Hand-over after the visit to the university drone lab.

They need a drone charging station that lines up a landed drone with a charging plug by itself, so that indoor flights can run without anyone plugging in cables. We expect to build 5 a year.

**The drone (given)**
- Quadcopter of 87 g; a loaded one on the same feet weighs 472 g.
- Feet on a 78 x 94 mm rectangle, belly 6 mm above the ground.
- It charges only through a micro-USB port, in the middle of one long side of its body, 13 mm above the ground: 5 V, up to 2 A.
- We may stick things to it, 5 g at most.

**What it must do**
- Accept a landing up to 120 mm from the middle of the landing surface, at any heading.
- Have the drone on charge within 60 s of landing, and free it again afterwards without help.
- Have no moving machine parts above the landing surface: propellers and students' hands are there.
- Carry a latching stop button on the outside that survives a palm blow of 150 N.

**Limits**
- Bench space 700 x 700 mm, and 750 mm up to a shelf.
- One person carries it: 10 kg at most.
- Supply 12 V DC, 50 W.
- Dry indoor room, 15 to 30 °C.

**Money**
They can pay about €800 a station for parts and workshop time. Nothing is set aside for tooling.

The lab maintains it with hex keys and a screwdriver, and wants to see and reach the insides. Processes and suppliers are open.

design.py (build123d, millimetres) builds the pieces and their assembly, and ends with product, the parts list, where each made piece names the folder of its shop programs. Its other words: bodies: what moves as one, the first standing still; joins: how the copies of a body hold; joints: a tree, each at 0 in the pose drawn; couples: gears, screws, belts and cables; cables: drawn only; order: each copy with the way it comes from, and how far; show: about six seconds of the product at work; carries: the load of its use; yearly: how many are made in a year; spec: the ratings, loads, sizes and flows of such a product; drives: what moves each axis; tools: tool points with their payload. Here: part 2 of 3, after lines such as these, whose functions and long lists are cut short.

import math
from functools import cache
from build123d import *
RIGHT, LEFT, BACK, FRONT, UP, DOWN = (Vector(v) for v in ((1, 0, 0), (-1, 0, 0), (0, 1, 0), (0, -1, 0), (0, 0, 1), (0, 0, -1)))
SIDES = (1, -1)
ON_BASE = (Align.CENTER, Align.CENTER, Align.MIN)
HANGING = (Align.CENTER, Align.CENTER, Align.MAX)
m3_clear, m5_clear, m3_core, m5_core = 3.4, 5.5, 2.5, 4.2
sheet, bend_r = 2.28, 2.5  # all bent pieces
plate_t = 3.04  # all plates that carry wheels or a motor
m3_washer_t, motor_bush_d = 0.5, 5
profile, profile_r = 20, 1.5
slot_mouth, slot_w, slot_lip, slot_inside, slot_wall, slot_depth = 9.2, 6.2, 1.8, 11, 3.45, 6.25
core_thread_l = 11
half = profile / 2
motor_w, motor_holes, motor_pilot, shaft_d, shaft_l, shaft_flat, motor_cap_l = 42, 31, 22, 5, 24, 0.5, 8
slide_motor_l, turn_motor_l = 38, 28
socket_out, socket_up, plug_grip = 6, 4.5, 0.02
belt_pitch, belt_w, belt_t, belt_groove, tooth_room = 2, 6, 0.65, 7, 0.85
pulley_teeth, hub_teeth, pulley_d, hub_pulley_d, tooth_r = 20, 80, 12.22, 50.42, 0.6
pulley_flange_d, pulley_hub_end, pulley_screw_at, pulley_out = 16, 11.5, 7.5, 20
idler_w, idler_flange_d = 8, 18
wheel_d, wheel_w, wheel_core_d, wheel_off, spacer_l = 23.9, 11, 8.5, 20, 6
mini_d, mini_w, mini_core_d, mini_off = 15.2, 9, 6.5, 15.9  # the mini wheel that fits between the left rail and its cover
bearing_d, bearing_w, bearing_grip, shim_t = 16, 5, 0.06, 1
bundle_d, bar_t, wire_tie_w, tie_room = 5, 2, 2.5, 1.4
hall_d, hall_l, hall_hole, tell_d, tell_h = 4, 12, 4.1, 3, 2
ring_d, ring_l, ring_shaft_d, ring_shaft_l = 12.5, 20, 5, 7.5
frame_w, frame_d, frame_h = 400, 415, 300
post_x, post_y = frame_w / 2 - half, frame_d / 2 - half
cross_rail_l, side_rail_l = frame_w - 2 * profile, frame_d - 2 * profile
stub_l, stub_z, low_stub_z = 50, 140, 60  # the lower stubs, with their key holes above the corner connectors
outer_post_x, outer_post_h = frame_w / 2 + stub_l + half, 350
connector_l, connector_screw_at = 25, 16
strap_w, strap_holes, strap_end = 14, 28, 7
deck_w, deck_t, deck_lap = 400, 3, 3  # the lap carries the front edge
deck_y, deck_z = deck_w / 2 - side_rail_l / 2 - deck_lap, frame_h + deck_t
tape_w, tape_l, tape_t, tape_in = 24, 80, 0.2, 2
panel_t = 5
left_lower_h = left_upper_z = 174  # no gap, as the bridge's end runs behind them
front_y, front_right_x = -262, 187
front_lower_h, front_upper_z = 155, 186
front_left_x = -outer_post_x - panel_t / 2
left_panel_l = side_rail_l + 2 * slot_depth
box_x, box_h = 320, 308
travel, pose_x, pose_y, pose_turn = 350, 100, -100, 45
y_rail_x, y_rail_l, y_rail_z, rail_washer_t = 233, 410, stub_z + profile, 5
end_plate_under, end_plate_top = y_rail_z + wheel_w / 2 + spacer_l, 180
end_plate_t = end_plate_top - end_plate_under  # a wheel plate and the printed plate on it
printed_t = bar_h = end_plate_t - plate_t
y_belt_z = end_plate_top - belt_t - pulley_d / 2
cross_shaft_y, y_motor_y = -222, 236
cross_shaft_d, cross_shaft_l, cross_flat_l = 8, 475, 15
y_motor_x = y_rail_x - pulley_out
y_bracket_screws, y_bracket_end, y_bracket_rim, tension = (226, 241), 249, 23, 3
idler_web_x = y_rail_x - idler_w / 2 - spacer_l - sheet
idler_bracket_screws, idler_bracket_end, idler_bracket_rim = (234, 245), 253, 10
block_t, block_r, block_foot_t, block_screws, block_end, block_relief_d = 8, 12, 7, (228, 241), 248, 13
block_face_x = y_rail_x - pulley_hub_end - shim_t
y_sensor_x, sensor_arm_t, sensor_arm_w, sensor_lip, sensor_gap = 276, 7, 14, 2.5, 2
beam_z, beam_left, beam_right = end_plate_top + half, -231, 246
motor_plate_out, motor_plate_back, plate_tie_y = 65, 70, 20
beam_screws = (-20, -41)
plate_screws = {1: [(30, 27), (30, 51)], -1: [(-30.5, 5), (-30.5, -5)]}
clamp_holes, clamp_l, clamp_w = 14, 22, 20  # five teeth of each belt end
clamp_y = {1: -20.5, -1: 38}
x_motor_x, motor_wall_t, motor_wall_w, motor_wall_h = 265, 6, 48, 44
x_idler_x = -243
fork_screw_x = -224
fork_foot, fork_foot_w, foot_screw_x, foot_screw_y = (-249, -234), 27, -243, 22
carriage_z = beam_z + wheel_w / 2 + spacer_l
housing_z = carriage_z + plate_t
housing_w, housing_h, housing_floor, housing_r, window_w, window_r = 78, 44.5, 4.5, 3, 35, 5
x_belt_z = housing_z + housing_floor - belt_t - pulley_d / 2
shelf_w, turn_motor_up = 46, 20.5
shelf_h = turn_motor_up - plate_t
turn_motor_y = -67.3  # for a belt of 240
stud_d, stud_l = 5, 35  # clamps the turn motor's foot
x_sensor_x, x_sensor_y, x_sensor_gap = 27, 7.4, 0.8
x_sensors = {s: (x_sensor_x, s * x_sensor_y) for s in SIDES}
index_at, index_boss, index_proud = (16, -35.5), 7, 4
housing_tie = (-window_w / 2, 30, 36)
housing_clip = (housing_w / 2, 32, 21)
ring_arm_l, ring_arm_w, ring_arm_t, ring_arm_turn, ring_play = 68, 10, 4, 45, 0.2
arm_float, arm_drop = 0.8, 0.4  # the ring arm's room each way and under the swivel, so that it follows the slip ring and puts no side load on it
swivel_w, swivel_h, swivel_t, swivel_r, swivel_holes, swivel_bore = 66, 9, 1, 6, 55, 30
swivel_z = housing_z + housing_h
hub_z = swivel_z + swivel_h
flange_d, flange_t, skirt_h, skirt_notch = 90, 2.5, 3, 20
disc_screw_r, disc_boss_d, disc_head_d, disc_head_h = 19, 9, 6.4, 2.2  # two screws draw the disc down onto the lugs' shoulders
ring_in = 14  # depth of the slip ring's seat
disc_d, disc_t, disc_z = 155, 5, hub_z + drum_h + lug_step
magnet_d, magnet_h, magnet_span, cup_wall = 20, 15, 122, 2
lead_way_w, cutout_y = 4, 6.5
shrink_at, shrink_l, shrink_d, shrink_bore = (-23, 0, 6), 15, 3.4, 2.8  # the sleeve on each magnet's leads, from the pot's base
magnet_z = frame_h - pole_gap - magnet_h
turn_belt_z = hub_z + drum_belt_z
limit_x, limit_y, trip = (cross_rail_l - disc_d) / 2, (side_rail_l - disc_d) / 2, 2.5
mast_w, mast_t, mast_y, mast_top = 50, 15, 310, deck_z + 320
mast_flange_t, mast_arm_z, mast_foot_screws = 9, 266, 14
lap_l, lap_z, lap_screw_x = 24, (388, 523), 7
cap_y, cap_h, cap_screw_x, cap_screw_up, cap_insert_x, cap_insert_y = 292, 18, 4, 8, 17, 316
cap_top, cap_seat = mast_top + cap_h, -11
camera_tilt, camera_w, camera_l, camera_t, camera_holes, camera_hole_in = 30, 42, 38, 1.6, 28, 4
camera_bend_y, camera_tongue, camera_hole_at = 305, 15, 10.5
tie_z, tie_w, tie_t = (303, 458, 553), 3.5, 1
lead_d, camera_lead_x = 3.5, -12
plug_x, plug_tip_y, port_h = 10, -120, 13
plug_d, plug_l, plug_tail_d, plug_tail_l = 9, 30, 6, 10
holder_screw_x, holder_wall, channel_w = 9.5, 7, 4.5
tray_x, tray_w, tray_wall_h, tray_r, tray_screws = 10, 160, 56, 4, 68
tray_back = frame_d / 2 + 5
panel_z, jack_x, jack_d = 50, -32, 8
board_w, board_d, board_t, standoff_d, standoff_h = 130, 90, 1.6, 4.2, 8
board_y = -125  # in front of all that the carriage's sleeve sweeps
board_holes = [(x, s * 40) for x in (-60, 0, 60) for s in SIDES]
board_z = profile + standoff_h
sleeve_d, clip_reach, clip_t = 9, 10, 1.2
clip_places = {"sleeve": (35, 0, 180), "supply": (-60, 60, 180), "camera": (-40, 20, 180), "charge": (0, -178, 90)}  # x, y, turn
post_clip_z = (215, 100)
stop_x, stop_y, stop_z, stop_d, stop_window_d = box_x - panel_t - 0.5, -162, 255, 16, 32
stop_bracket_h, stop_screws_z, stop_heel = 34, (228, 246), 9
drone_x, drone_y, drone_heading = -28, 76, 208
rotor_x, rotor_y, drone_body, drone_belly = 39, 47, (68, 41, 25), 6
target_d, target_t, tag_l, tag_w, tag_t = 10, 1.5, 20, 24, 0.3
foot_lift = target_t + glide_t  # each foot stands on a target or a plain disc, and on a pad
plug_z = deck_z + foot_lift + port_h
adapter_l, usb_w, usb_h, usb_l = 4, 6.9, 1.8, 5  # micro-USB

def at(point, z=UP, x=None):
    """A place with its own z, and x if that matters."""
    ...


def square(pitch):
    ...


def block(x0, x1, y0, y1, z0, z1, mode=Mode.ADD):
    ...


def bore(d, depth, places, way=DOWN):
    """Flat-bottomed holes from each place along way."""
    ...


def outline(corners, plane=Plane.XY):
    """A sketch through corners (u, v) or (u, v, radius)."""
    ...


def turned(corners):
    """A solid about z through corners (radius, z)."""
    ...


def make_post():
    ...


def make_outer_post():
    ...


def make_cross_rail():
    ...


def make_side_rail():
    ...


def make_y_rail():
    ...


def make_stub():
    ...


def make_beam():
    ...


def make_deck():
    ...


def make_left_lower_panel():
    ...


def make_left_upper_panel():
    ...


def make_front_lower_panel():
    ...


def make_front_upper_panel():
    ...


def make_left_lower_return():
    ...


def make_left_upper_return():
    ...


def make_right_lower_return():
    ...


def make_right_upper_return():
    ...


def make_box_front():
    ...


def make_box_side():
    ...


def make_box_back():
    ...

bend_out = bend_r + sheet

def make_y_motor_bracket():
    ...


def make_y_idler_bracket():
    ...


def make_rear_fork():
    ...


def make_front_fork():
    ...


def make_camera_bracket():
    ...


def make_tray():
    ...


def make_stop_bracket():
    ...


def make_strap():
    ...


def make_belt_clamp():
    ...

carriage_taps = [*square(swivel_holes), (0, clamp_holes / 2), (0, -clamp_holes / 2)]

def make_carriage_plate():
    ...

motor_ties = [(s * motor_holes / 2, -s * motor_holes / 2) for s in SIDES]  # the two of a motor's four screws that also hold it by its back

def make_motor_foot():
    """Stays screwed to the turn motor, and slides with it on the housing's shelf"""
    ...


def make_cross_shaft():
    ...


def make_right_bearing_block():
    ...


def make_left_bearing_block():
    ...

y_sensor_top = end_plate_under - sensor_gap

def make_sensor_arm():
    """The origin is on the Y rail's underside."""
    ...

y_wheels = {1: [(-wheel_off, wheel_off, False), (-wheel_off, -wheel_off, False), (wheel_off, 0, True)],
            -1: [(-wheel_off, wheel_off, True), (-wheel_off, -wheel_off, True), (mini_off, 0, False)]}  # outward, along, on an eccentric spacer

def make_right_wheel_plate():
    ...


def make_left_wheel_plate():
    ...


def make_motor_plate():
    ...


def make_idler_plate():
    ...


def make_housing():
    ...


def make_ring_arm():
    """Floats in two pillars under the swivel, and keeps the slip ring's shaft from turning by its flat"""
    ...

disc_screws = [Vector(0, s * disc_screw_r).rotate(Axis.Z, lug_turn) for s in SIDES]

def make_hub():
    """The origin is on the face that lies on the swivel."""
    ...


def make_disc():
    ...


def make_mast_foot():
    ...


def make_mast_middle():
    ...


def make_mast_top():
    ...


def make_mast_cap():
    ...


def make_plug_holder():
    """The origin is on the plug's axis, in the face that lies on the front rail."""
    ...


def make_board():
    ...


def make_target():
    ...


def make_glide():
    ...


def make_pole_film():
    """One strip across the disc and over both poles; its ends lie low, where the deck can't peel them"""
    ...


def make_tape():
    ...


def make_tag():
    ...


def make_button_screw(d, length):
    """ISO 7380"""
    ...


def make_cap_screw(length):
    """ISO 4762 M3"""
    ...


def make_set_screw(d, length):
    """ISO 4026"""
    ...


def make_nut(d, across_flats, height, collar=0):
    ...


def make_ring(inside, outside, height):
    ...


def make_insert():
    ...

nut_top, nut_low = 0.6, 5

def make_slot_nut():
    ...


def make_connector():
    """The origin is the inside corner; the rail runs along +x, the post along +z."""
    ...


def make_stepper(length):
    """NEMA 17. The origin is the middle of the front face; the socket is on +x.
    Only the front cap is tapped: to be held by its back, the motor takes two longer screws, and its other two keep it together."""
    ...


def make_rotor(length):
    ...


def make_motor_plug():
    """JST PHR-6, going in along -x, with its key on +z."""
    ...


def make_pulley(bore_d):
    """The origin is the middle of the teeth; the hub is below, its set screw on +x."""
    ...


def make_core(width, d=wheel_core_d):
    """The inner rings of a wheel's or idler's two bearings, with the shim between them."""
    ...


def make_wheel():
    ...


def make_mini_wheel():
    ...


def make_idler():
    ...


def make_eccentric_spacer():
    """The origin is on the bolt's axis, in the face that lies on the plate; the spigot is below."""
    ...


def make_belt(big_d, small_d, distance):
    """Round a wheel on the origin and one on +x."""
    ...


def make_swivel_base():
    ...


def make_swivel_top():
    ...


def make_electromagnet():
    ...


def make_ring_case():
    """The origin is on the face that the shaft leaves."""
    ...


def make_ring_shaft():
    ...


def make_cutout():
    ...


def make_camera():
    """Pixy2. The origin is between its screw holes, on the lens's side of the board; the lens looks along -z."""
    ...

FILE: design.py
def make_plug():
    """The origin is its magnetic face."""
    r, tail = plug_d / 2, plug_tail_d / 2
    return turned([(0, 0), (r - 0.5, 0), (r, -0.5), (r, -14), (r - 0.7, -15), (tail + 0.6, -plug_l), (tail, -plug_l), (tail, -plug_l - plug_tail_l), (0, -plug_l - plug_tail_l)])


def make_jack():
    return turned([(1, -9), (1, 1), (0, 1), (0, -13), (3.25, -13), (3.25, -8), (4, -8), (4, 0), (5, 0), (5, 2), (2.8, 2), (2.8, -7), (1, -7)][1:])


def make_stop_button():
    r = stop_d / 2
    return turned([(0, 22), (9, 21.5), (14, 19), (15, 16), (15, 13), (7, 12), (7, 6), (10, 6), (10, 0), (r, 0), (r, -12), (7.3, -12), (7.3, -30), (0, -30)])


def make_cable_tie():
    """Round the mast and the camera's lead behind it."""
    w, y = mast_w / 2, mast_t + lead_d
    inside = [(-w, 0), (w, 0), (w, mast_t), (camera_lead_x + 1, y), (camera_lead_x - 1, y), (-w, mast_t)]
    with BuildPart() as part:
        with BuildSketch():
            add(outline(inside))
            offset(amount=tie_t)
            with Locations((w - 5, mast_t + 3)):
                Rectangle(5, 4)
            add(outline(inside), mode=Mode.SUBTRACT)
        extrude(amount=tie_w / 2, both=True)
    return part.part


def make_wire_tie():
    """Round a bar behind x = 0 and the wires in front of it, which run along y."""
    inside = [(-bar_t, -bar_h / 2), (0, -bar_h / 2), (bundle_d, -bundle_d / 2, 1), (bundle_d, bundle_d / 2, 1), (0, bar_h / 2), (-bar_t, bar_h / 2)]
    with BuildPart() as part:
        with BuildSketch(Plane.XZ):
            add(outline(inside))
            offset(amount=tie_t)
            with Locations((bundle_d + 2, 0)):
                Rectangle(3, 4)
            add(outline(inside), mode=Mode.SUBTRACT)
        extrude(amount=wire_tie_w / 2, both=True)
    return part.part


@cache
def make_cable_clip(d, hole=m3_clear):
    """The origin is under its screw hole; the cable runs along y."""
    r = d / 2
    with BuildPart() as part:
        with BuildSketch(Plane.XZ):
            with Locations((-clip_reach, 0)):
                Rectangle(clip_reach + 5, 2 * clip_t, align=Align.MIN)
            with Locations((-clip_reach, r + clip_t)):
                Circle(r + clip_t)
                Circle(r, mode=Mode.SUBTRACT)
        extrude(amount=5, both=True)
        bore(hole, 2 * clip_t, [(0, 0, 0)], UP)
    return part.part


# ---- Bought: the drone, nose along +x, standing on z = 0

rotor_places = [(a * rotor_x, b * rotor_y) for a in SIDES for b in SIDES]
target_places = [(s * rotor_x, s * rotor_y) for s in SIDES]
plain_places = [(s * rotor_x, -s * rotor_y) for s in SIDES]
drone_top = drone_belly + drone_body[2]


def strut(a, b, r):
    with Locations(at(a, Vector(b) - Vector(a))):
        Cylinder(r, (Vector(b) - Vector(a)).length, align=ON_BASE)


def make_airframe():
    with BuildPart() as part:
        with BuildSketch(Plane.XY.offset(drone_belly)):
            RectangleRounded(*drone_body[:2], 9)
        extrude(amount=drone_body[2])
        fillet(part.edges().group_by(Axis.Z)[-1], 7)
        fillet(part.edges().group_by(Axis.Z)[0], 3)
        bore(7, 1.5, [(drone_body[0] / 2, 0, 15)], LEFT)
        for x, y in rotor_places:
            with Locations((x, y, 0)):
                add(turned([(0, 0), (2.8, 0), (4, 9), (4, 13), (5.5, 13), (5.5, 23), (0, 23)]))
            a, b = math.copysign(1, x), math.copysign(1, y)
            strut((a * 6, b * 17, 24), (x, y, 19), 1.6)
            strut((a * 27, b * 14, 23), (x, y, 20.5), 1.6)
            strut((a * 20, b * 16, 11), (x, y, 15.5), 1.5)
        bore(8.5, 6, [(x, y, 23) for x, y in rotor_places])
        block(-usb_w / 2, usb_w / 2, -drone_body[1] / 2, usb_l - drone_body[1] / 2, port_h - usb_h / 2, port_h + usb_h / 2, Mode.SUBTRACT)
    return part.part


def make_adapter():
    with BuildPart() as part:
        Cylinder(4, adapter_l, align=ON_BASE)
        Box(usb_w + plug_grip, usb_h + plug_grip, usb_l, align=HANGING)
    return part.part


@cache
def make_drone_motor():
    return turned([(0, 17), (4.25, 17), (4.25, 34), (0.6, 34), (0.6, 36), (0, 36)])


@cache
def make_propeller():
    blade = [(0, -1.5), (12, -3, 8), (38, -1, 1.5), (38, 3, 1.5), (16, 7, 10), (0, 1.5)]
    with BuildPart() as part:
        with Locations((0, 0, 36)):
            Cylinder(2.5, 5, align=ON_BASE)
        for turn in (0, 180):
            extrude(outline(blade, Plane(Pos(0, 0, 38) * Rot(0, 0, turn) * Rot(14, 0, 0))), 0.8)
    return part.part


@cache
def make_guard():
    """Clipped round a leg, and bowed out toward +x."""
    r, z, spread = 44, 32, 32
    with BuildPart() as part:
        revolve(outline([(r - 1, z - 1.5), (r + 1, z - 1.5), (r + 1, z + 1.5), (r - 1, z + 1.5)], Plane.XZ.rotated((0, 0, -62))), Axis.Z, 124)
        revolve(outline([(17, 16.6), (18.4, 16.6), (18.4, 18), (17, 18)], Plane.XZ.rotated((0, 0, -spread))), Axis.Z, 2 * spread)
        with Locations((0, 0, 9)):
            Cylinder(6.5, 4, align=ON_BASE)
        for s in SIDES:
            strut(Vector(5.2, 0, 10.6).rotate(Axis.Z, s * spread), Vector(r, 0, z - 0.2).rotate(Axis.Z, s * spread), 1.2)
        bore(8, 4, [(0, 0, 13)])
    return part.part


# ---- Places

bridge = Pos(0, pose_y, 0)
carriage = Pos(pose_x, pose_y, 0)
table = carriage * Rot(0, 0, pose_turn)
drone = Pos(drone_x, drone_y, deck_z + foot_lift) * Rot(0, 0, drone_heading)
corners = [(s, t) for s in SIDES for t in SIDES]
rail_z = {"bottom": half, "top": frame_h - half}
stubs = [(s, t, stub_z) for s, t in corners] + [(-1, t, low_stub_z) for t in SIDES]
y_motor = at((y_motor_x, y_motor_y, y_belt_z), RIGHT, BACK)
x_motor = at((x_motor_x, pose_y + pulley_out, x_belt_z), FRONT, RIGHT)
turn_motor = carriage * at((0, turn_motor_y, housing_z + turn_motor_up + turn_motor_l), UP, FRONT)
motor_foot = turn_motor * Pos(0, 0, -turn_motor_l - plate_t)
stop_button = at((stop_x, stop_y, stop_z), RIGHT)
slip_ring = Pos(0, 0, hub_z + ring_in - ring_l)
motors = {"y": (y_motor, slide_motor_l), "x": (x_motor, slide_motor_l), "turn": (turn_motor, turn_motor_l)}
idlers = {"y": at((-y_rail_x, y_motor_y, y_belt_z), LEFT), "x": at((x_idler_x, pose_y, x_belt_z), FRONT)}
camera_bracket = at((0, camera_bend_y - bend_out, cap_top), UP, BACK)
camera = camera_bracket * Pos(bend_out, 0, bend_out) * Rot(0, camera_tilt, 0) * Pos(-camera_hole_at, 0, -bend_r) * Rot(0, 0, 180)
clamps = {"right": Pos(y_rail_x, pose_y + clamp_y[1], end_plate_top), "left": Pos(-y_rail_x, pose_y + clamp_y[-1], end_plate_top),
          "x": carriage * Pos(0, 0, housing_z + housing_floor) * Rot(0, 0, 90)}
standoffs = [Pos(tray_x + x, board_y + y, profile) for x, y in board_holes]

fitted = {}


def fit(piece, use, places):
    """Lists copies of a standard part under their use."""
    fitted.setdefault(piece, {}).setdefault(use, []).extend(places)


def spots(piece):
    return [p for places in fitted[piece].values() for p in places]


def copies(piece, *uses):
    listed = [use for use, places in fitted[piece].items() for _ in places]
    return [f"{piece}-{k}" for k, use in enumerate(listed, 1) if use in uses or not uses]


def in_slot(use, points, out, along, grip, length):
    """M5 screws through grip into slot nuts under points on a profile's face."""
    fit("Slot nut", use, [at(p, out, along) for p in points])
    fit(f"Screw M5x{length}", use, [at(Vector(p) + out * grip, out) for p in points])


def above(places, height):
    return [p * Pos(0, 0, height) for p in places]


def flipped(places, depth=0):
    return [p * Pos(0, 0, -depth) * Rot(180, 0, 0) for p in places]


rails = {}
for level, inward in (("bottom", UP), ("top", DOWN)):
    for name, middle, along, length in (("rear", BACK * post_y, RIGHT, cross_rail_l), ("front", FRONT * post_y, RIGHT, cross_rail_l),
                                        ("right", RIGHT * post_x, BACK, side_rail_l), ("left", LEFT * post_x, BACK, side_rail_l)):
        use, middle = f"{level} {name}", middle + UP * rail_z[level]
        rails[use] = ("Cross rail" if along is RIGHT else "Side rail", along, inward, length)
        fit(rails[use][0], use, [at(middle - along * length / 2, along, UP)])
        for s in SIDES:
            corner = at(middle + along * s * length / 2 + inward * half, inward, along * -s)
            fit("Corner connector", use, [corner])
            fit("Set screw M5", use, [corner * Pos(connector_screw_at, 0, 6 - slot_depth)])
            fit("Set screw M5", (use, s), [corner * at((6 - slot_depth, 0, connector_screw_at), RIGHT)])

for s, t, z in stubs:
    fit("Stub", (s, t, z), [at((s * frame_w / 2, t * post_y, z), RIGHT * s, UP)])
    fit("Screw M5x10", (s, t, z), [at((s * (frame_w / 2 - slot_lip), t * post_y, z), LEFT * s)])
    if s < 0 and (t, z) != (1, stub_z):
        fit("Screw M5x10", (s, t, z, "outer"), [at((-frame_w / 2 - stub_l - slot_lip, t * post_y, z), LEFT)])
strap = at((-outer_post_x - half, post_y, stub_z), LEFT, UP)
fit("Screw M5x30", "strap", above([strap], sheet))
in_slot("strap", [strap.position + UP * strap_holes], LEFT, UP, sheet, 8)

for t in SIDES:
    in_slot(("tray", t), [(tray_x + s * tray_screws, t * post_y, profile) for s in SIDES], UP, RIGHT, sheet, 8)
    in_slot(("y rail", t), [(t * y_rail_x, s * post_y, y_rail_z - half) for s in SIDES], DOWN, BACK, profile + rail_washer_t, 30)
    fit("Wide washer", t, [at((t * y_rail_x, s * post_y, stub_z - half), DOWN) for s in SIDES])
    in_slot(("block", t), [(t * x, -frame_d / 2, stub_z) for x in block_screws], FRONT, RIGHT, block_foot_t, 12)
    in_slot(("y bracket", t), [(t * x, frame_d / 2, stub_z) for x in (y_bracket_screws if t > 0 else idler_bracket_screws)], BACK, RIGHT, sheet, 8)
    in_slot(("beam", t), [(t * (y_rail_x + x), pose_y, end_plate_top) for x in beam_screws], DOWN, RIGHT, end_plate_t, 14)
    in_slot(("fork", t), [(fork_screw_x, pose_y + t * half, beam_z)], BACK * t, RIGHT, sheet, 8)
sensor_arms = [Pos(y_rail_x, s * limit_y, y_rail_z - half) for s in SIDES]
in_slot("sensor", [p.position for p in sensor_arms], DOWN, BACK, sensor_arm_t, 12)
in_slot("stop", [(post_x, -side_rail_l / 2, z) for z in stop_screws_z], BACK, UP, sheet, 8)
rail_clips = {**{z: at((cross_rail_l / 2, -post_y, z), LEFT, FRONT) for z in post_clip_z}, "x motor": at((post_x, 0, profile), UP, BACK)}
for use, place in rail_clips.items():
    in_slot("rail clip" if use == "x motor" else "post clip", [place.position], place.z_axis.direction, BACK if use == "x motor" else UP, 2 * clip_t, 8)
in_slot("mast", [(s * mast_foot_screws, frame_d / 2, rail_z["top"]) for s in SIDES], BACK, RIGHT, mast_flange_t, 14)
in_slot("holder", [(plug_x + s * holder_screw_x, -frame_d / 2, rail_z["top"]) for s in SIDES], FRONT, RIGHT, holder_wall, 12)

# Each wheel's place has its z toward the plate, and its x toward the eccentric's high side.
wheels = {(side, k): (at((side * (y_rail_x + x), pose_y + y, y_rail_z), UP, BACK), adjusts) for side in SIDES for k, (x, y, adjusts) in enumerate(y_wheels[side])}
wheels |= {("x", k): (carriage * Pos(x, y, beam_z), y > 0) for k, (x, y) in enumerate(square(2 * wheel_off))}
wheel_kind = {(use, k): "Mini wheel" if use in SIDES and y_wheels[use][k][0] == mini_off else "Wheel" for use, k in wheels}
for (use, k), (place, adjusts) in wheels.items():
    plate, kind = wheel_w / 2 + spacer_l, wheel_kind[use, k]
    face = (wheel_w if kind == "Wheel" else mini_w) / 2
    fit(kind, (use, k), [place])
    fit(f"{kind} core", (use, k), [place])
    if adjusts:
        fit("Eccentric spacer", use, flipped(above([place], plate)))
    else:
        fit("Spacer" if kind == "Wheel" else "Mini spacer", use, above([place], face))
    upper, lower = above([place], plate + plate_t), flipped([place], face)
    fit("Screw M5x30", use, upper if use == "x" else lower)
    fit("Locknut M5", use, lower if use == "x" else upper)
for side, name in zip(SIDES, ("right plate", "left plate")):
    holes = [Pos(side * (y_rail_x + x), pose_y + y, end_plate_under) for x, y in plate_screws[side]]
    fit("Insert", name, flipped(above(holes, plate_t)))
    fit("Screw M3x8", name, flipped(holes))

fit("Screw M5x25", "y idler", above([idlers["y"]], idler_w / 2))
fit("Spacer", "y idler", flipped([idlers["y"]], idler_w / 2))
fit("Locknut M5", "y idler", flipped([idlers["y"]], idler_w / 2 + spacer_l + sheet))
fit("Screw M5x35", "x idler", above([idlers["x"]], half + sheet))
fit("Spacer", "x idler", above([idlers["x"]], idler_w / 2) + flipped([idlers["x"]], idler_w / 2))
fit("Locknut M5", "x idler", flipped([idlers["x"]], half + sheet))

pulleys = {"y": y_motor * Pos(0, 0, pulley_out), "x": x_motor * Pos(0, 0, pulley_out), "turn": turn_motor * Pos(0, 0, turn_belt_z - turn_motor.position.Z),
           **{s: at((s * y_rail_x, cross_shaft_y, y_belt_z), RIGHT * s, UP) for s in SIDES}}
# Set screws and plain nuts are fitted with thread-locker.
for use, place in pulleys.items():
    piece, d = ("Shaft pulley", cross_shaft_d) if use in SIDES else ("Motor pulley", shaft_d)
    fit(piece, use, [place])
    fit("Set screw M3", use, [place * at((d / 2 - shaft_flat + 4, 0, -pulley_screw_at), RIGHT)])
for use, (place, length) in motors.items():
    fit("Motor plug", use, [place * Pos(motor_w / 2 + socket_out, 0, socket_up - length)])
fit("Screw M3x6", "y motor", [y_motor * Pos(*p, sheet) for p in square(motor_holes)])
# The X motor's screws bear on its rear cap through steel bushes, and not on the printed wall
x_motor_backs = flipped([x_motor * Pos(a, -b) for a, b in motor_ties], slide_motor_l)
fit("Motor bush", "x motor", x_motor_backs)
fit("Washer M3", "x motor", above(x_motor_backs, motor_wall_t))
fit("Cap screw M3x40", "x motor", above(x_motor_backs, motor_wall_t + m3_washer_t))
fit("Cap screw M3x30", "turn motor", flipped([motor_foot * Pos(*p) for p in motor_ties]))
fit("Wide washer", "turn motor", flipped([motor_foot], shelf_h))
fit("Locknut M5", "turn motor", flipped([motor_foot], shelf_h + rail_washer_t))

for use, place in clamps.items():
    holes = [place * Pos(s * clamp_holes / 2, 0, 0) for s in SIDES]
    fit("Belt clamp", use, [place])
    fit("Screw M3x10" if use == "x" else "Screw M3x6", ("clamp", use), above(holes, sheet))
    if use != "x":
        fit("Insert", use, holes)
feet = [Pos(foot_screw_x, pose_y + s * foot_screw_y, end_plate_top) for s in SIDES]
fit("Insert", "left", feet)
fit("Screw M3x6", "fork", above(feet, sheet))
fit("Cap screw M3x50", "swivel", [carriage * Pos(*p, swivel_z + swivel_t) for p in square(swivel_holes)])
hub_holes = [table * Pos(*p, hub_z) for p in square(swivel_holes)]
fit("Screw M3x6", "hub", above(hub_holes, flange_t))
fit("Nut M3", "hub", flipped(hub_holes, swivel_t))
disc_holes = [table * Pos(p + UP * disc_z) for p in disc_screws]
fit("Insert", "hub", disc_holes)
fit("Screw M3x8", "disc", above(disc_holes, disc_t - disc_head_h))
magnets = [table * Rot(0, 0, turn) * Pos(magnet_span / 2, 0, magnet_z) for turn in (0, 180)]
fit("Screw M3x6", "magnet", flipped(magnets, cup_wall))

for k, z in enumerate(lap_z):
    laps = [at((s * lap_screw_x, mast_y, z), FRONT) for s in SIDES]
    fit("Screw M3x20", ("lap", k), laps)
    fit("Nut M3", ("lap", k), flipped(laps, mast_t))
cap_holes = [at((s * cap_screw_x, mast_y + cap_seat, mast_top + cap_screw_up), FRONT, UP) for s in SIDES]
fit("Cap screw M3x30", "cap", cap_holes)
fit("Nut M3", "cap", flipped(cap_holes, mast_t - cap_seat))
cap_inserts = [Pos(s * cap_insert_x, cap_insert_y, cap_top) for s in SIDES]
fit("Insert", "cap", cap_inserts)
fit("Screw M3x6", "camera bracket", above(cap_inserts, sheet))
camera_screws = [camera * Pos(0, s * camera_holes / 2, camera_t) for s in SIDES]
fit("Screw M3x8", "camera", camera_screws)
fit("Nut M3", "camera", flipped(camera_screws, camera_t + sheet))
fit("Screw M3x6", "board", above(standoffs, standoff_h + board_t))
clips = {use: Pos(x, y, profile + sheet) * Rot(0, 0, turn) for use, (x, y, turn) in clip_places.items()}
fit("Screw M3x8", "clip", above(clips.values(), 2 * clip_t))
fit("Nut M3", "clip", flipped(clips.values(), sheet))
sleeve_clip = carriage * Pos(0, 0, housing_z) * at(housing_clip, RIGHT, FRONT)
fit("Insert", "sleeve", [sleeve_clip])
fit("Screw M3x6", "sleeve", above([sleeve_clip], 2 * clip_t))
wire_ties = {"plate": bridge * Pos(y_rail_x + motor_plate_out, plate_tie_y, end_plate_top - printed_t / 2), "housing": carriage * Pos(0, 0, housing_z) * Pos(housing_tie)}

fit("Hall switch", "y", [Pos(y_sensor_x, s * limit_y, y_sensor_top - hall_l) for s in SIDES])
fit("Home magnet", "y", [Pos(y_sensor_x, pose_y, end_plate_under)])
fit("Hall switch", "x", [carriage * Pos(*p, beam_z + half + x_sensor_gap) for p in x_sensors.values()])
fit("Home magnet", "x", [bridge * Pos(s * limit_x + x, y, beam_z + half - tell_h) for s, (x, y) in x_sensors.items()])
fit("Hall switch", "turn", [carriage * Pos(*index_at, swivel_z + index_proud - hall_l)])
fit("Home magnet", "turn", [carriage * Pos(*index_at, hub_z - skirt_h)])

if __name__ == "__main__":
    post, outer_post, cross_rail, side_rail, stub, y_rail = make_post(), make_outer_post(), make_cross_rail(), make_side_rail(), make_stub(), make_y_rail()
    clamp, electromagnet, tie, target, tag = make_belt_clamp(), make_electromagnet(), make_cable_tie(), make_target(), make_tag()
    sensor_arm, cutout, tape = make_sensor_arm(), make_cutout(), make_tape()
    y_belt = make_belt(pulley_d, pulley_d, y_motor_y - cross_shaft_y)
    seats = [at((s * block_face_x, cross_shaft_y, y_belt_z), LEFT * s) for s in SIDES]
    inner_ring = make_ring(cross_shaft_d, 10.6, bearing_w)
    outer_ring = turned([(5.35, 0.3), (7, 0.3), (7, 0), (8, 0), (8, bearing_w), (7, bearing_w), (7, bearing_w - 0.3), (5.35, bearing_w - 0.3)])
    assembly = Compound(children=[
        *[Pos(s * post_x, t * post_y, 0) * post for s, t in corners],  # Post
        *[Pos(-outer_post_x, t * post_y, 0) * outer_post for t in SIDES],  # Outer post
        *[p * cross_rail for p in spots("Cross rail")],  # Cross rail
        *[p * side_rail for p in spots("Side rail")],  # Side rail
        *[p * stub for p in spots("Stub")],  # Stub
        *[p * make_connector() for p in spots("Corner connector")],  # Corner connector
        strap * make_strap(),  # Strap-1
        Pos(0, deck_y, frame_h) * make_deck(),  # Deck-1
        *[Pos(s * (deck_w / 2 - tape_in - tape_w / 2), deck_y + (deck_w - tape_l) / 2, deck_z) * tape for s in SIDES],  # Deck tape

        at((front_left_x, -left_panel_l / 2, 0), RIGHT, BACK) * make_left_lower_panel(),  # Left lower panel-1
        at((front_left_x, -left_panel_l / 2, left_upper_z), RIGHT, BACK) * make_left_upper_panel(),  # Left upper panel-1
        at((front_left_x, front_y + panel_t, 0), FRONT, RIGHT) * make_front_lower_panel(),  # Front lower panel-1
        at((front_left_x, front_y + panel_t, front_upper_z), FRONT, RIGHT) * make_front_upper_panel(),  # Front upper panel-1
        at((front_left_x, front_y + panel_t, 0), RIGHT, BACK) * make_left_lower_return(),  # Left lower return-1
        at((front_left_x, front_y + panel_t, front_upper_z), RIGHT, BACK) * make_left_upper_return(),  # Left upper return-1
        at((front_right_x - panel_t, front_y + panel_t, 0), RIGHT, BACK) * make_right_lower_return(),  # Right lower return-1
        at((front_right_x - panel_t, front_y + panel_t, front_upper_z), RIGHT, BACK) * make_right_upper_return(),  # Right upper return-1
        at((front_right_x, -frame_d / 2, 0), FRONT, RIGHT) * make_box_front(),  # Box front-1
        at((box_x - panel_t, -frame_d / 2, 0), RIGHT, BACK) * make_box_side(),  # Box side-1
        at((frame_w / 2, frame_d / 2, 0), FRONT, RIGHT) * make_box_back(),  # Box back-1

        *[at((s * y_rail_x, -y_rail_l / 2, y_rail_z), BACK, UP) * y_rail for s in SIDES],  # Y rail
        at((y_motor_x, frame_d / 2, stub_z), BACK, RIGHT) * make_y_motor_bracket(),  # Y motor bracket-1
        at((-idler_web_x, frame_d / 2, stub_z), BACK, LEFT) * make_y_idler_bracket(),  # Y idler bracket-1
        *[p * make_stepper(slide_motor_l) for p in (y_motor, x_motor)],  # Slide motor
        *[p * make_rotor(slide_motor_l) for p in (y_motor, x_motor)],  # Slide rotor
        Pos(block_face_x, cross_shaft_y, y_belt_z) * make_right_bearing_block(),  # Right bearing block-1
        Pos(-block_face_x, cross_shaft_y, y_belt_z) * make_left_bearing_block(),  # Left bearing block-1
        *[p * outer_ring for p in seats],  # Bearing outer ring
        *[p * inner_ring for p in seats],  # Bearing inner ring
        *[p * make_ring(cross_shaft_d, 12, shim_t) for p in flipped(seats)],  # Shim
        Pos(0, cross_shaft_y, y_belt_z) * make_cross_shaft(),  # Cross shaft-1
        *[p * make_pulley(shaft_d) for p in spots("Motor pulley")],  # Motor pulley
        *[p * make_pulley(cross_shaft_d) for p in spots("Shaft pulley")],  # Shaft pulley
        *[p * make_idler() for p in idlers.values()],  # Idler
        *[p * make_core(idler_w) for p in idlers.values()],  # Idler core
        *[at((s * y_rail_x, cross_shaft_y, y_belt_z), RIGHT, BACK) * y_belt for s in SIDES],  # Y belt
        *[p * clamp for p in spots("Belt clamp")],  # Belt clamp
        *[p * sensor_arm for p in sensor_arms],  # Sensor arm

        Pos(y_rail_x, pose_y, end_plate_under) * make_right_wheel_plate(),  # Right wheel plate-1
        Pos(-y_rail_x, pose_y, end_plate_under) * make_left_wheel_plate(),  # Left wheel plate-1
        Pos(y_rail_x, pose_y, end_plate_top) * make_motor_plate(),  # Motor plate-1
        Pos(-y_rail_x, pose_y, end_plate_top) * make_idler_plate(),  # Idler plate-1
        at((beam_left, pose_y, beam_z), RIGHT, UP) * make_beam(),  # Beam-1
        at((x_idler_x, pose_y + half, end_plate_top), UP, BACK) * make_rear_fork(),  # Rear fork-1
        at((x_idler_x, pose_y - half, end_plate_top), UP, FRONT) * make_front_fork(),  # Front fork-1
        at((x_idler_x, pose_y, x_belt_z), FRONT, RIGHT) * make_belt(pulley_d, pulley_d, x_motor_x - x_idler_x),  # X belt-1
        *[p * make_wheel() for p in spots("Wheel")],  # Wheel
        *[p * make_core(wheel_w) for p in spots("Wheel core")],  # Wheel core
        *[p * make_ring(5.1, 8, spacer_l) for p in spots("Spacer")],  # Spacer
        *[p * make_eccentric_spacer() for p in spots("Eccentric spacer")],  # Eccentric spacer
        *[p * make_mini_wheel() for p in spots("Mini wheel")],  # Mini wheel
        *[p * make_core(mini_w, mini_core_d) for p in spots("Mini wheel core")],  # Mini wheel core
        *[p * make_ring(5.1, 8, spacer_l + (wheel_w - mini_w) / 2) for p in spots("Mini spacer")],  # Mini spacer
        *[p * make_ring(3.2, motor_bush_d, motor_wall_t) for p in spots("Motor bush")],  # Motor bush

        carriage * Pos(0, 0, carriage_z) * make_carriage_plate(),  # Carriage plate-1
        carriage * Pos(0, 0, housing_z) * make_housing(),  # Housing-1
        turn_motor * make_stepper(turn_motor_l),  # Turn motor-1
        turn_motor * make_rotor(turn_motor_l),  # Turn rotor-1
        motor_foot * make_motor_foot(),  # Motor foot-1
        motor_foot * at((0, 0, plate_t), DOWN) * make_ring(0, stud_d, stud_l),  # Stud-1
        carriage * at((0, 0, turn_belt_z), UP, FRONT) * make_belt(hub_pulley_d, pulley_d, -turn_motor_y),  # Turn belt-1
        carriage * Pos(0, 0, swivel_z) * make_swivel_base(),  # Swivel base-1
        table * Pos(0, 0, swivel_z) * make_swivel_top(),  # Swivel top-1
        table * Pos(0, 0, hub_z) * make_hub(),  # Hub-1
        table * Pos(0, 0, disc_z) * make_disc(),  # Disc-1
        *[p * electromagnet for p in magnets],  # Electromagnet
        table * Pos(0, 0, disc_z + disc_t) * make_pole_film(),  # Pole film-1
        *[p * Pos(0, cutout_y, 0) * cutout for p in magnets],  # Cut-out
        *[p * at(shrink_at, LEFT) * make_ring(shrink_bore, shrink_d, shrink_l) for p in magnets],  # Lead sleeve
        table * slip_ring * make_ring_case(),  # Slip ring case-1
        carriage * slip_ring * Rot(0, 0, ring_arm_turn) * make_ring_shaft(),  # Slip ring shaft-1
        carriage * Pos(0, 0, swivel_z - arm_drop) * Rot(0, 0, ring_arm_turn) * make_ring_arm(),  # Ring arm-1

        Pos(0, mast_y, lap_z[0]) * make_mast_foot(),  # Mast foot-1
        Pos(0, mast_y, lap_z[0]) * make_mast_middle(),  # Mast middle-1
        Pos(0, mast_y, lap_z[1]) * make_mast_top(),  # Mast top-1
        Pos(0, mast_y, mast_top) * make_mast_cap(),  # Mast cap-1
        camera_bracket * make_camera_bracket(),  # Camera bracket-1
        camera * make_camera(),  # Camera-1
        *[Pos(0, mast_y, z) * tie for z in tie_z],  # Cable tie
        Pos(plug_x, -frame_d / 2, plug_z) * make_plug_holder(),  # Plug holder-1
        at((plug_x, plug_tip_y, plug_z), BACK) * make_plug(),  # Charging plug-1

        at((tray_x, tray_back, profile), UP, FRONT) * make_tray(),  # Tray-1
        *[p * make_ring(3, standoff_d, standoff_h) for p in standoffs],  # Standoff
        Pos(tray_x, board_y, board_z) * make_board(),  # Board-1

        *[p * make_cable_clip(sleeve_d) for p in (clips["sleeve"], sleeve_clip)],  # Sleeve clip
        *[clips[use] * make_cable_clip(lead_d) for use in ("supply", "camera", "charge")],  # Lead clip
        *[p * make_cable_clip(lead_d, m5_clear) for p in rail_clips.values()],  # Rail clip
        *[p * make_wire_tie() for p in wire_ties.values()],  # Wire tie
        at((jack_x, tray_back, panel_z), BACK) * make_jack(),  # Supply socket-1
        at((jack_x, tray_back - sheet, panel_z), FRONT) * make_nut(jack_d, 13, 4),  # Socket nut-1
        at((stop_x, -side_rail_l / 2, stop_z), BACK, LEFT) * make_stop_bracket(),  # Stop bracket-1
        stop_button * make_stop_button(),  # Stop button-1
        flipped([stop_button], sheet)[0] * make_nut(stop_d, 19, 4),  # Stop button nut-1
        *[p * make_motor_plug() for p in spots("Motor plug")],  # Motor plug
        *[p * make_ring(0, hall_d, hall_l) for p in spots("Hall switch")],  # Hall switch
        *[p * make_ring(0, tell_d, tell_h) for p in spots("Home magnet")],  # Home magnet

        drone * make_airframe(),  # Drone-1
        *[drone * Pos(*p) * make_drone_motor() for p in rotor_places],  # Drone motor
        *[drone * Pos(*p) * Rot(0, 0, math.copysign(20, p[0] * p[1]) + 90) * make_propeller() for p in rotor_places],  # Propeller
        *[drone * Pos(*p) * Rot(0, 0, math.degrees(math.atan2(p[1], p[0]))) * make_guard() for p in rotor_places],  # Propeller guard
        *[drone * Pos(*p, -target_t) * target for p in target_places],  # Target
        *[drone * Pos(*p, -target_t) * make_ring(0, target_d, target_t) for p in plain_places],  # Foot disc
        *[drone * Pos(*p, -foot_lift) * make_glide() for p in rotor_places],  # Glide
        drone * Pos(tag_l / 2, 0, drone_top) * tag,  # Red tag-1
        drone * Pos(-tag_l / 2, 0, drone_top) * tag,  # Yellow tag-1
        drone * at((0, -drone_body[1] / 2, port_h), FRONT, RIGHT) * make_adapter(),  # Port adapter-1

        *[p * make_slot_nut() for p in spots("Slot nut")],  # Slot nut
        *[p * make_set_screw(5, 6) for p in spots("Set screw M5")],  # Set screw M5
        *[p * make_set_screw(3, 4) for p in spots("Set screw M3")],  # Set screw M3
        *[p * make_button_screw(5, 8) for p in spots("Screw M5x8")],  # Screw M5x8
        *[p * make_button_screw(5, 10) for p in spots("Screw M5x10")],  # Screw M5x10
        *[p * make_button_screw(5, 12) for p in spots("Screw M5x12")],  # Screw M5x12
        *[p * make_button_screw(5, 14) for p in spots("Screw M5x14")],  # Screw M5x14
        *[p * make_button_screw(5, 25) for p in spots("Screw M5x25")],  # Screw M5x25
        *[p * make_button_screw(5, 30) for p in spots("Screw M5x30")],  # Screw M5x30
        *[p * make_button_screw(5, 35) for p in spots("Screw M5x35")],  # Screw M5x35
        *[p * make_button_screw(3, 6) for p in spots("Screw M3x6")],  # Screw M3x6
        *[p * make_button_screw(3, 8) for p in spots("Screw M3x8")],  # Screw M3x8
        *[p * make_button_screw(3, 10) for p in spots("Screw M3x10")],  # Screw M3x10
        *[p * make_button_screw(3, 20) for p in spots("Screw M3x20")],  # Screw M3x20
        *[p * make_cap_screw(30) for p in spots("Cap screw M3x30")],  # Cap screw M3x30
        *[p * make_cap_screw(40) for p in spots("Cap screw M3x40")],  # Cap screw M3x40
        *[p * make_cap_screw(50) for p in spots("Cap screw M3x50")],  # Cap screw M3x50
        *[p * make_nut(5, 8, 4.7, 1.5) for p in spots("Locknut M5")],  # Locknut M5
        *[p * make_nut(3, 5.5, 2.4) for p in spots("Nut M3")],  # Nut M3
        *[p * make_ring(3.2, 7, m3_washer_t) for p in spots("Washer M3")],  # Washer M3
        *[p * make_ring(5.3, 15, rail_washer_t) for p in spots("Wide washer")],  # Wide washer
        *[p * make_insert() for p in spots("Insert")],  # Insert
    ])


# ---- The product

def folder(name):
    return name.lower().replace(" ", "_")


def made(material, finish, *names, **more):
    return {n: {"folder": folder(n), "material": material, "finish": finish, **more} for n in names}


def thread(d, pitch, start, end, male=False):
    return {"male": male, "d": d, "pitch": pitch, "from": list(start), "to": list(end)}


def pulley(bore_d, grams):
    return {"bought": f"GT2 pulley, 20 teeth, bore {bore_d}", "finish": "aluminium", "material": "aluminium", "grams": grams,
            "threads": [thread(3, 0.5, (pulley_flange_d / 2, 0, -pulley_screw_at), (bore_d / 2, 0, -pulley_screw_at))]}


def numbered(piece, count):
    return [f"{piece}-{k}" for k in range(1, count + 1)]


def put(names, way=UP, travel=40, **more):
    return {"put": [names] if isinstance(names, str) else names, "from": list(way), "travel": travel, **more}


def group(name, *steps):
    return {"group": name, "steps": list(steps)}


def first(*names):
    return {"put": list(names)}


def laid(name, how):
    return {"put": [name], "in_place": how}


def hinge(name, on, place, **more):
    return {"name": name, "type": "hinge", "on": on, "moves": name, "at": list(place.position), "axis": list(place.z_axis.direction), **more}


slide_motor = "NEMA 17 stepper motor 42 x 38, 1.8 deg, 236 mN m, 1.2 A"
small_motor = "NEMA 17 stepper motor 42 x 28, 1.8 deg, 140 mN m, 0.8 A"
v_wheel = "acetal V-wheel 23.9 x 11 with two 625 ball bearings"
mini_wheel = "acetal mini V-wheel 15.2 x 9 with two MR105 ball bearings"
capsule = "capsule slip ring 12.5 x 20, 4 ways, 2 A, with leads"
gt2_idler = "GT2 idler pulley, 20 teeth, with two ball bearings"
swivel = "swivel plate ball bearing 66 x 66 x 9"
tello = "DJI Tello quadcopter with propeller guards"
motor_threads = [thread(3, 0.5, (*p, 0), (*p, -motor_cap_l)) for p in square(motor_holes)]
black_aluminium, white = "black anodised aluminium", "white plastic"
panels = ["Left lower panel", "Left upper panel", "Front lower panel", "Front upper panel", "Left lower return", "Left upper return", "Right lower return", "Right upper return",
          "Box front", "Box side", "Box back"]

pieces = {
    **made("aluminium 6063-T6", black_aluminium, "Post", "Outer post", "Cross rail", "Side rail", "Y rail", "Beam"),
    **made("aluminium 6063-T6", black_aluminium, "Stub", threads=[thread(5, 0.8, (0, 0, 0), (0, 0, core_thread_l)), thread(5, 0.8, (0, 0, stub_l), (0, 0, stub_l - core_thread_l))]),
    **made("acrylic", "clear", "Deck"),
    **made("foam", white, *panels),  # paper-faced foam board
    **made("aluminium 5052-H32", black_aluminium, "Y motor bracket", "Y idler bracket", "Camera bracket", "Stop bracket", "Tray", "Belt clamp", "Right wheel plate", "Left wheel plate",
           "Motor foot"),
    **made("aluminium 5052-H32", black_aluminium, "Carriage plate", threads=[thread(3, 0.5, (*p, plate_t), (*p, 0)) for p in carriage_taps]),
    **made("stainless steel 304", "stainless steel", "Rear fork", "Front fork", "Strap"),
    **made("hardened shaft steel", "steel", "Cross shaft"),
    **made("PETG", white, "Motor plate", "Idler plate", "Housing", "Ring arm", "Disc"),
    **made("PETG", "black plastic", "Right bearing block", "Left bearing block", "Sensor arm"),
    **made("PLA", white, "Mast foot", "Mast middle", "Mast top", "Mast cap", "Plug holder"),
    **made("PA12", white, "Hub"),
    **made("FR4", "black", "Board"),

    "Slide motor": {"bought": slide_motor, "finish": "dark grey paint", "material": "steel", "grams": 215, "threads": motor_threads},
    "Slide rotor": {"bought": slide_motor, "finish": "steel", "material": "steel", "grams": 55},
    "Turn motor": {"bought": small_motor, "finish": "dark grey paint", "material": "steel", "grams": 135, "threads": motor_threads},
    "Turn rotor": {"bought": small_motor, "finish": "steel", "material": "steel", "grams": 35},
    "Motor plug": {"bought": "JST PHR-6 plug 2 A", "finish": white, "material": "PA6", "grams": 0.3},
    "Motor pulley": pulley(shaft_d, 6),
    "Shaft pulley": pulley(cross_shaft_d, 5),
    "Idler": {"bought": gt2_idler, "finish": "aluminium", "material": "aluminium", "grams": 4},
    "Idler core": {"bought": gt2_idler, "finish": "steel", "material": "steel", "grams": 2},
    # The slides' belts are cut from the roll, and their ends meet under the clamp; they are drawn as closed loops
    "Y belt": {"bought": "GT2 timing belt 6 wide, 956 long", "finish": "black rubber", "material": "rubber CR", "grams": 8},
    "X belt": {"bought": "GT2 timing belt 6 wide, 1056 long", "finish": "black rubber", "material": "rubber CR", "grams": 9},
    "Turn belt": {"bought": "GT2 timing belt 6 wide, closed, 240 long", "finish": "black rubber", "material": "rubber CR", "grams": 2},
    "Wheel": {"bought": v_wheel, "finish": "black plastic", "material": "acetal (POM)", "grams": 10},
    "Wheel core": {"bought": v_wheel, "finish": "steel", "material": "steel", "grams": 4},
    "Spacer": {"bought": "spacer 5.1 x 8 x 6", "finish": "aluminium", "material": "aluminium", "grams": 0.5},
    "Mini wheel": {"bought": mini_wheel, "finish": "black plastic", "material": "acetal (POM)", "grams": 3},
    "Mini wheel core": {"bought": mini_wheel, "finish": "steel", "material": "steel", "grams": 1},
    "Mini spacer": {"bought": "spacer 5.1 x 8 x 7", "finish": "aluminium", "material": "aluminium", "grams": 0.6},
    "Motor bush": {"bought": "spacer 3.2 x 5 x 6", "finish": "zinc steel", "material": "steel", "grams": 0.5},
    "Eccentric spacer": {"bought": "eccentric spacer 6 high, 10 across flats, for V-wheels", "finish": "stainless steel", "material": "stainless steel", "grams": 3},
    "Bearing outer ring": {"bought": "BEARING 688"},
    "Bearing inner ring": {"bought": "BEARING 688"},
    "Shim": {"bought": "shim ring 8 x 12 x 1", "finish": "steel", "material": "steel", "grams": 0.5},
    "Swivel base": {"bought": swivel, "finish": "zinc steel", "material": "steel", "grams": 48},
    "Swivel top": {"bought": swivel, "finish": "zinc steel", "material": "steel", "grams": 34},
    "Electromagnet": {"bought": "holding electromagnet P20/15, 5 V 3 W, 25 N", "finish": "nickel", "material": "steel", "grams": 27, "threads": [thread(3, 0.5, (0, 0, 0), (0, 0, 5))]},
    # Strip and pads are woven glass, to which FR4 comes nearest
    "Pole film": {"bought": "self-adhesive glass-cloth tape 20 x 0.2, PTFE-coated on one side", "finish": white, "material": "FR4", "grams": 1.3},
    "Cut-out": {"bought": "bimetal thermal cut-out TB02, 55 C, normally closed, 24 V 2 A", "finish": white, "material": "PBT-GF30", "grams": 0.6},
    "Lead sleeve": {"bought": "heat-shrink sleeve 15 long", "finish": "black plastic", "material": "PVC", "grams": 0.06},
    "Slip ring case": {"bought": capsule, "finish": "black plastic", "material": "PC", "grams": 4},
    "Slip ring shaft": {"bought": capsule, "finish": "black plastic", "material": "PC", "grams": 2},
    "Deck tape": {"bought": "white vinyl tape 24 wide", "finish": white, "material": "PVC", "grams": 0.5},
    "Hall switch": {"bought": "Hall switch 5 V 5 mA, barrel 4 x 12, with lead", "finish": "black plastic", "material": "PA6", "grams": 1},
    "Home magnet": {"bought": "MAGNET 3x2"},
    # At its tilt of 30 it sees from 1 to 59 degrees off plumb: at the tags' height the whole deck, and 150 beyond the docked drone.
    "Camera": {"bought": "Pixy2.1 colour-tracking camera 5 V 140 mA, with M12 wide-angle lens, 80 x 58 deg", "finish": "black plastic", "material": "FR4", "grams": 10},
    "Charging plug": {"bought": "magnetic charging plug on its lead, 5 V 2 A, pull-off 2 N", "finish": "black plastic", "material": "PVC", "grams": 5},
    "Supply socket": {"bought": "JACK 5.5x2.1"},
    "Socket nut": {"bought": "ISO4035 M8x1"},
    "Stop button": {"bought": "latching emergency stop switch 16 mm, normally closed, 30 V 5 A", "finish": "red plastic", "material": "PC", "grams": 20,
                    "threads": [thread(stop_d, 1, (0, 0, 0), (0, 0, -12), True)]},
    "Stop button nut": {"bought": "panel nut M16x1", "finish": "nickel", "material": "brass", "grams": 4, "threads": [thread(stop_d, 1, (0, 0, 0), (0, 0, 4))]},
    "Sleeve clip": {"bought": "P-clip cable clamp for 9 mm", "finish": "black plastic", "material": "PA6", "grams": 1},
    "Lead clip": {"bought": "P-clip cable clamp for 3.5 mm", "finish": "black plastic", "material": "PA6", "grams": 0.5},
    "Rail clip": {"bought": "P-clip cable clamp for 3.5 mm, M5 hole", "finish": "black plastic", "material": "PA6", "grams": 0.5},
    "Wire tie": {"bought": "cable tie 2.5 x 100", "finish": "black plastic", "material": "PA6", "grams": 0.2, "flexible": True},
    "Cable tie": {"bought": "cable tie 3.5 x 200", "finish": "black plastic", "material": "PA6", "grams": 0.7, "flexible": True},
    "Drone": {"bought": tello, "finish": "black plastic", "material": "ABS", "grams": 59, "prop": True},
    "Drone motor": {"bought": tello, "finish": "nickel", "material": "steel", "grams": 5, "prop": True},
    "Propeller": {"bought": tello, "finish": "black plastic", "material": "PC", "grams": 0.5, "prop": True},
    "Propeller guard": {"bought": tello, "finish": "black plastic", "material": "PP", "grams": 1.5, "prop": True},
    "Target": {"bought": "neodymium disc magnet N52 10 x 1.5, south pole down", "finish": "nickel", "material": "steel", "grams": 0.88, "prop": True},
    "Foot disc": {"bought": "acrylic disc 10 x 1.5", "finish": "clear", "material": "acrylic", "grams": 0.14, "prop": True},
    "Glide": {"bought": "self-adhesive glass-cloth pad 5 x 0.2, PTFE-coated on one side", "finish": white, "material": "FR4", "grams": 0.01, "prop": True},
    "Red tag": {"bought": "red vinyl tape", "finish": "#e0322a plastic", "material": "PVC", "grams": 0.1, "prop": True},
    "Yellow tag": {"bought": "yellow vinyl tape", "finish": "#f0d41e plastic", "material": "PVC", "grams": 0.1, "prop": True},
    "Port adapter": {"bought": "magnetic micro-USB tip", "finish": "nickel", "material": "brass", "grams": 0.4, "prop": True},

    "Corner connector": {"bought": "inside corner connector for slot 6, 25 x 25", "finish": "zinc", "material": "zinc", "grams": 9,
                         "threads": [thread(5, 0.8, (connector_screw_at, 0, -nut_top), (connector_screw_at, 0, -nut_low)), thread(5, 0.8, (-nut_top, 0, connector_screw_at), (-nut_low, 0, connector_screw_at))]},
    "Slot nut": {"bought": "slot nut M5 for slot 6", "finish": "zinc steel", "material": "steel", "grams": 2, "threads": [thread(5, 0.8, (0, 0, -nut_top), (0, 0, -nut_low))]},
    "Set screw M5": {"bought": "ISO4026 M5x6"},
    "Set screw M3": {"bought": "ISO4026 M3x4"},
    **{n: {"bought": "ISO7380 " + n.split()[-1]} for n in fitted if n.startswith("Screw")},
    **{n: {"bought": "ISO4762 " + n.split()[-1], "finish": "blackened steel"} for n in fitted if n.startswith("Cap screw")},
    "Locknut M5": {"bought": "ISO7040 M5"},
    "Nut M3": {"bought": "ISO4032 M3"},
    "Washer M3": {"bought": "ISO7089 M3"},
    "Wide washer": {"bought": "spacer washer 5.3 x 15 x 5", "finish": "aluminium", "material": "aluminium", "grams": 2.1},
    "Insert": {"bought": "INSERT M3x4"},
    "Standoff": {"bought": "STANDOFF M3x8"},
    "Stud": {"bought": "STUD M5x35"},
}


def used(*uses):
    """Every standard part that is listed under these uses."""
    return [name for piece in fitted for name in copies(piece, *uses)]


def wheel_name(use, k):
    return f"{ {1: 'right', -1: 'left', 'x': 'carriage'}[use]} wheel {k + 1}"


def wheel_set(use):
    return [key for key in wheels if key[0] == use]


spacer_kinds = ("Spacer", "Mini spacer", "Eccentric spacer")


def axle_parts(use):
    return [*[n for piece in (*spacer_kinds, "Screw M5x30", "Locknut M5") for n in copies(piece, use)], *[n for key in wheel_set(use) for n in copies(f"{wheel_kind[key]} core", key)]]


pulley_of = {use: copies("Shaft pulley" if use in SIDES else "Motor pulley", use)[0] for use in pulleys}


def on_shaft(use):
    return [pulley_of[use], *copies("Set screw M3", use)]


drone_unit = ["Drone-1", *numbered("Drone motor", 4), *numbered("Propeller", 4), *numbered("Propeller guard", 4)]
bodies = {
    "frame": ["Post-1"],
    "bridge": ["Beam-1", "Right wheel plate-1", "Left wheel plate-1", "Motor plate-1", "Idler plate-1", "Rear fork-1", "Front fork-1", "Slide motor-2", "Idler core-2", "X belt-1", *axle_parts(1), *axle_parts(-1),
               *used("left", "right", "left plate", "right plate", "fork", "x motor", "x idler", ("clamp", "left"), ("clamp", "right"), *[(use, s) for use in ("beam", "fork") for s in SIDES]),
               *copies("Motor plug", "x"), *copies("Home magnet", "x", "y"), "Wire tie-1"],
    "carriage": ["Carriage plate-1", "Housing-1", "Turn motor-1", "Motor foot-1", "Stud-1", "Turn belt-1", "Swivel base-1", "Ring arm-1", "Slip ring shaft-1", "Sleeve clip-2", *axle_parts("x"),
                 *used("turn motor", "swivel", "sleeve", ("clamp", "x")), *copies("Belt clamp", "x"), *copies("Motor plug", "turn"), *copies("Hall switch", "x", "turn"), "Wire tie-2"],
    "turntable": ["Swivel top-1", "Hub-1", "Disc-1", "Slip ring case-1", "Pole film-1", *[n for piece in ("Electromagnet", "Cut-out", "Lead sleeve") for n in numbered(piece, 2)],
                  *used("hub", "disc", "magnet"), *copies("Home magnet", "turn")],
    "y rotor": ["Slide rotor-1", *on_shaft("y")],
    "x rotor": ["Slide rotor-2", *on_shaft("x")],
    "turn rotor": ["Turn rotor-1", *on_shaft("turn")],
    "cross shaft": ["Cross shaft-1", *on_shaft(1), *on_shaft(-1), *numbered("Shim", 2), *numbered("Bearing inner ring", 2)],
    "y idler": ["Idler-1"],
    "x idler": ["Idler-2"],
    **{wheel_name(*key): copies(wheel_kind[key], key) for key in wheels},
    "drone": [*drone_unit, "Red tag-1", "Yellow tag-1", "Port adapter-1", *numbered("Target", 2), *numbered("Foot disc", 2), *numbered("Glide", 4)],
}

joins = [
    # Knurled inserts are melted in with a hot tip
    *[[n, host, "press"] for use, host in (("right", "Motor plate-1"), ("right plate", "Motor plate-1"), ("left", "Idler plate-1"), ("left plate", "Idler plate-1"),
                                            ("hub", "Hub-1"), ("sleeve", "Housing-1"), ("cap", "Mast cap-1")) for n in copies("Insert", use)],
    *[[n, "Tray-1", "press"] for n in numbered("Standoff", len(standoffs))], ["Stud-1", "Motor foot-1", "press"],  # self-clinching, drawn without their heads
    ["Bearing outer ring-1", "Right bearing block-1", "press"], ["Bearing outer ring-2", "Left bearing block-1", "press"],
    *[[n, host, "press"] for n, host in zip(copies("Motor plug"), ("Slide motor-1", "Slide motor-2", "Turn motor-1"))],  # held by their contacts and friction lock
    *[[n, host, "glue"] for n, host in zip(copies("Hall switch"), ("Sensor arm-1", "Sensor arm-2", *["Housing-1"] * 3))],
    *[[n, host, "glue"] for n, host in zip(copies("Home magnet"), ("Right wheel plate-1", "Beam-1", "Beam-1", "Hub-1"))],
    ["Charging plug-1", "Plug holder-1", "glue"], ["Slip ring case-1", "Hub-1", "glue"], ["Pole film-1", "Disc-1", "glue"],
    *[[f"Cut-out-{k}", f"Electromagnet-{k}", "glue"] for k in (1, 2)],  # with heat-conducting epoxy
    *[[n, "Deck-1", "glue"] for n in numbered("Deck tape", 2)],
    # Deck and covers are held by double-sided tape, and peel off for service
    *[["Deck-1", n, "glue"] for n in copies("Side rail", "top left", "top right") + copies("Cross rail", "top rear")],
    *[[f"Left {tier} panel-1", f"Outer post-{k}", "glue"] for tier in ("lower", "upper") for k in (1, 2)],
    *[[f"{hand} {tier} return-1", host, "glue"] for tier in ("lower", "upper") for hand, post in (("Left", "Outer post-2"), ("Right", "Post-2")) for host in (post, f"Front {tier} panel-1")],
    ["Box front-1", "Post-2", "glue"], ["Box front-1", "Box side-1", "glue"], ["Box back-1", "Box side-1", "glue"], ["Box back-1", "Post-1", "glue"],
    *[[n, host, "tie"] for n, host in zip(numbered("Cable tie", 3), ("Mast foot-1", "Mast middle-1", "Mast top-1"))],
    ["Wire tie-1", "Motor plate-1", "tie"], ["Wire tie-2", "Housing-1", "tie"],
    *[[n, "Drone-1", "glue"] for n in ("Red tag-1", "Yellow tag-1", "Target-1", "Target-2", "Foot disc-1", "Foot disc-2")],
    *[[n, host, "glue"] for n, host in zip(numbered("Glide", 4), ("Target-1", "Foot disc-1", "Foot disc-2", "Target-2"))],
    ["Port adapter-1", "Drone-1", "press"],  # held by the port's springs
]

# The drone docks with its nose toward +x and its port on the plug.
dock = Vector(plug_x, plug_tip_y + adapter_l + drone_body[1] / 2, drone.position.Z)
tow = dock - drone.position
dock_turn, peel_turn = 360 - drone_heading, 18
grip_turn = drone_heading + math.degrees(math.atan2(rotor_y, rotor_x)) - pose_turn - 360

joints = [
    {"name": "y", "type": "slide", "on": "frame", "moves": "bridge", "at": [0, pose_y, y_rail_z], "axis": list(BACK), "range": [-travel / 2 - pose_y, travel / 2 - pose_y]},
    {"name": "x", "type": "slide", "on": "bridge", "moves": "carriage", "at": [pose_x, pose_y, beam_z], "axis": list(RIGHT), "range": [-travel / 2 - pose_x, travel / 2 - pose_x]},
    hinge("turntable", "carriage", carriage * Pos(0, 0, hub_z), range=[-180, 180]),
    hinge("y rotor", "frame", pulleys["y"]),
    hinge("cross shaft", "frame", pulleys[1]),
    hinge("y idler", "frame", idlers["y"]),
    hinge("x rotor", "bridge", pulleys["x"]),
    hinge("x idler", "bridge", idlers["x"]),
    hinge("turn rotor", "carriage", pulleys["turn"]),
    *[hinge(wheel_name(*key), "carriage" if key[0] == "x" else "bridge", place) for key, (place, _) in wheels.items()],
    # The drone stands free on the deck and is towed by the magnets; this joint is only its way to the plug
    {"name": "drone", "type": "turn-slide", "on": "frame", "moves": "drone", "at": list(drone.position), "axis": list(tow.normalized()), "about": list(UP),
     "range": {"slide": [0, tow.length], "turn": [0, dock_turn]}, "loose": True},
]

degrees_per_mm = 360 / (pulley_teeth * belt_pitch)
couples = [
    {"follows": "y rotor", "drive": "y", "ratio": -degrees_per_mm, "between": [pulley_of["y"], copies("Belt clamp", "right")[0]], "belt": "Y belt-1"},
    {"follows": "cross shaft", "drive": "y rotor", "between": [pulley_of[1], pulley_of["y"]], "belt": "Y belt-1"},
    {"follows": "y idler", "drive": "cross shaft", "between": ["Idler-1", pulley_of[-1]], "belt": "Y belt-2"},
    {"follows": "x rotor", "drive": "x", "ratio": -degrees_per_mm, "between": [pulley_of["x"], copies("Belt clamp", "x")[0]], "belt": "X belt-1"},
    {"follows": "x idler", "drive": "x rotor", "between": ["Idler-2", pulley_of["x"]], "belt": "X belt-1"},
    {"follows": "turn rotor", "drive": "turntable", "ratio": hub_teeth / pulley_teeth, "between": [pulley_of["turn"], "Hub-1"], "belt": "Turn belt-1"},
    *[{"follows": wheel_name(*key), "drive": "x" if key[0] == "x" else "y", "between": [*copies(wheel_kind[key], key), {1: "Y rail-1", -1: "Y rail-2", "x": "Beam-1"}[key[0]]], "friction": True} for key in wheels],
]


def rail_steps(use, nuts=None, screw_path=()):
    """A rail takes its slot nuts and connectors, and slides down between its posts."""
    piece, along, inward, length = rails[use]
    ends = [put(n, along * s, 60) for n, s in zip(copies("Corner connector", use), SIDES)]
    screws = copies("Set screw M5", use)
    return [group(use, first(*copies(piece, use)), *([put(copies("Slot nut", nuts), along, length)] if nuts else []), *ends), put("@" + use, UP, frame_h + 30),
            {"put": screws, "path": [list(move) for move in screw_path]} if screw_path else put(screws, inward, 50),
            *[put(copies("Set screw M5", (use, s)), along * -s, 10) for s in SIDES]]


def stub_steps(s, t, z):
    """A stub takes its screws and slot nuts, and slides down its post; the screws are tightened through the posts."""
    name, out = f"stub {stubs.index((s, t, z)) + 1}", RIGHT * s
    nuts = copies("Slot nut", ("y bracket" if t > 0 else "block", s)) if z == stub_z else []
    outer = copies("Screw M5x10", (s, t, z, "outer"))
    return [group(name, first(*copies("Stub", (s, t, z))), put(copies("Screw M5x10", (s, t, z)), -out, 15), *([put(nuts, out, 60)] if nuts else []), *([put(outer, out, 15)] if outer else [])),
            put("@" + name, UP, frame_h)]


def wheel_steps(use):
    """Spacers and wheels go under their plate."""
    spacers = [put(names, DOWN, 35) for kind in spacer_kinds if (names := copies(kind, use))]
    return [*spacers, *[put(used(key), DOWN, 35) for key in wheel_set(use)]]
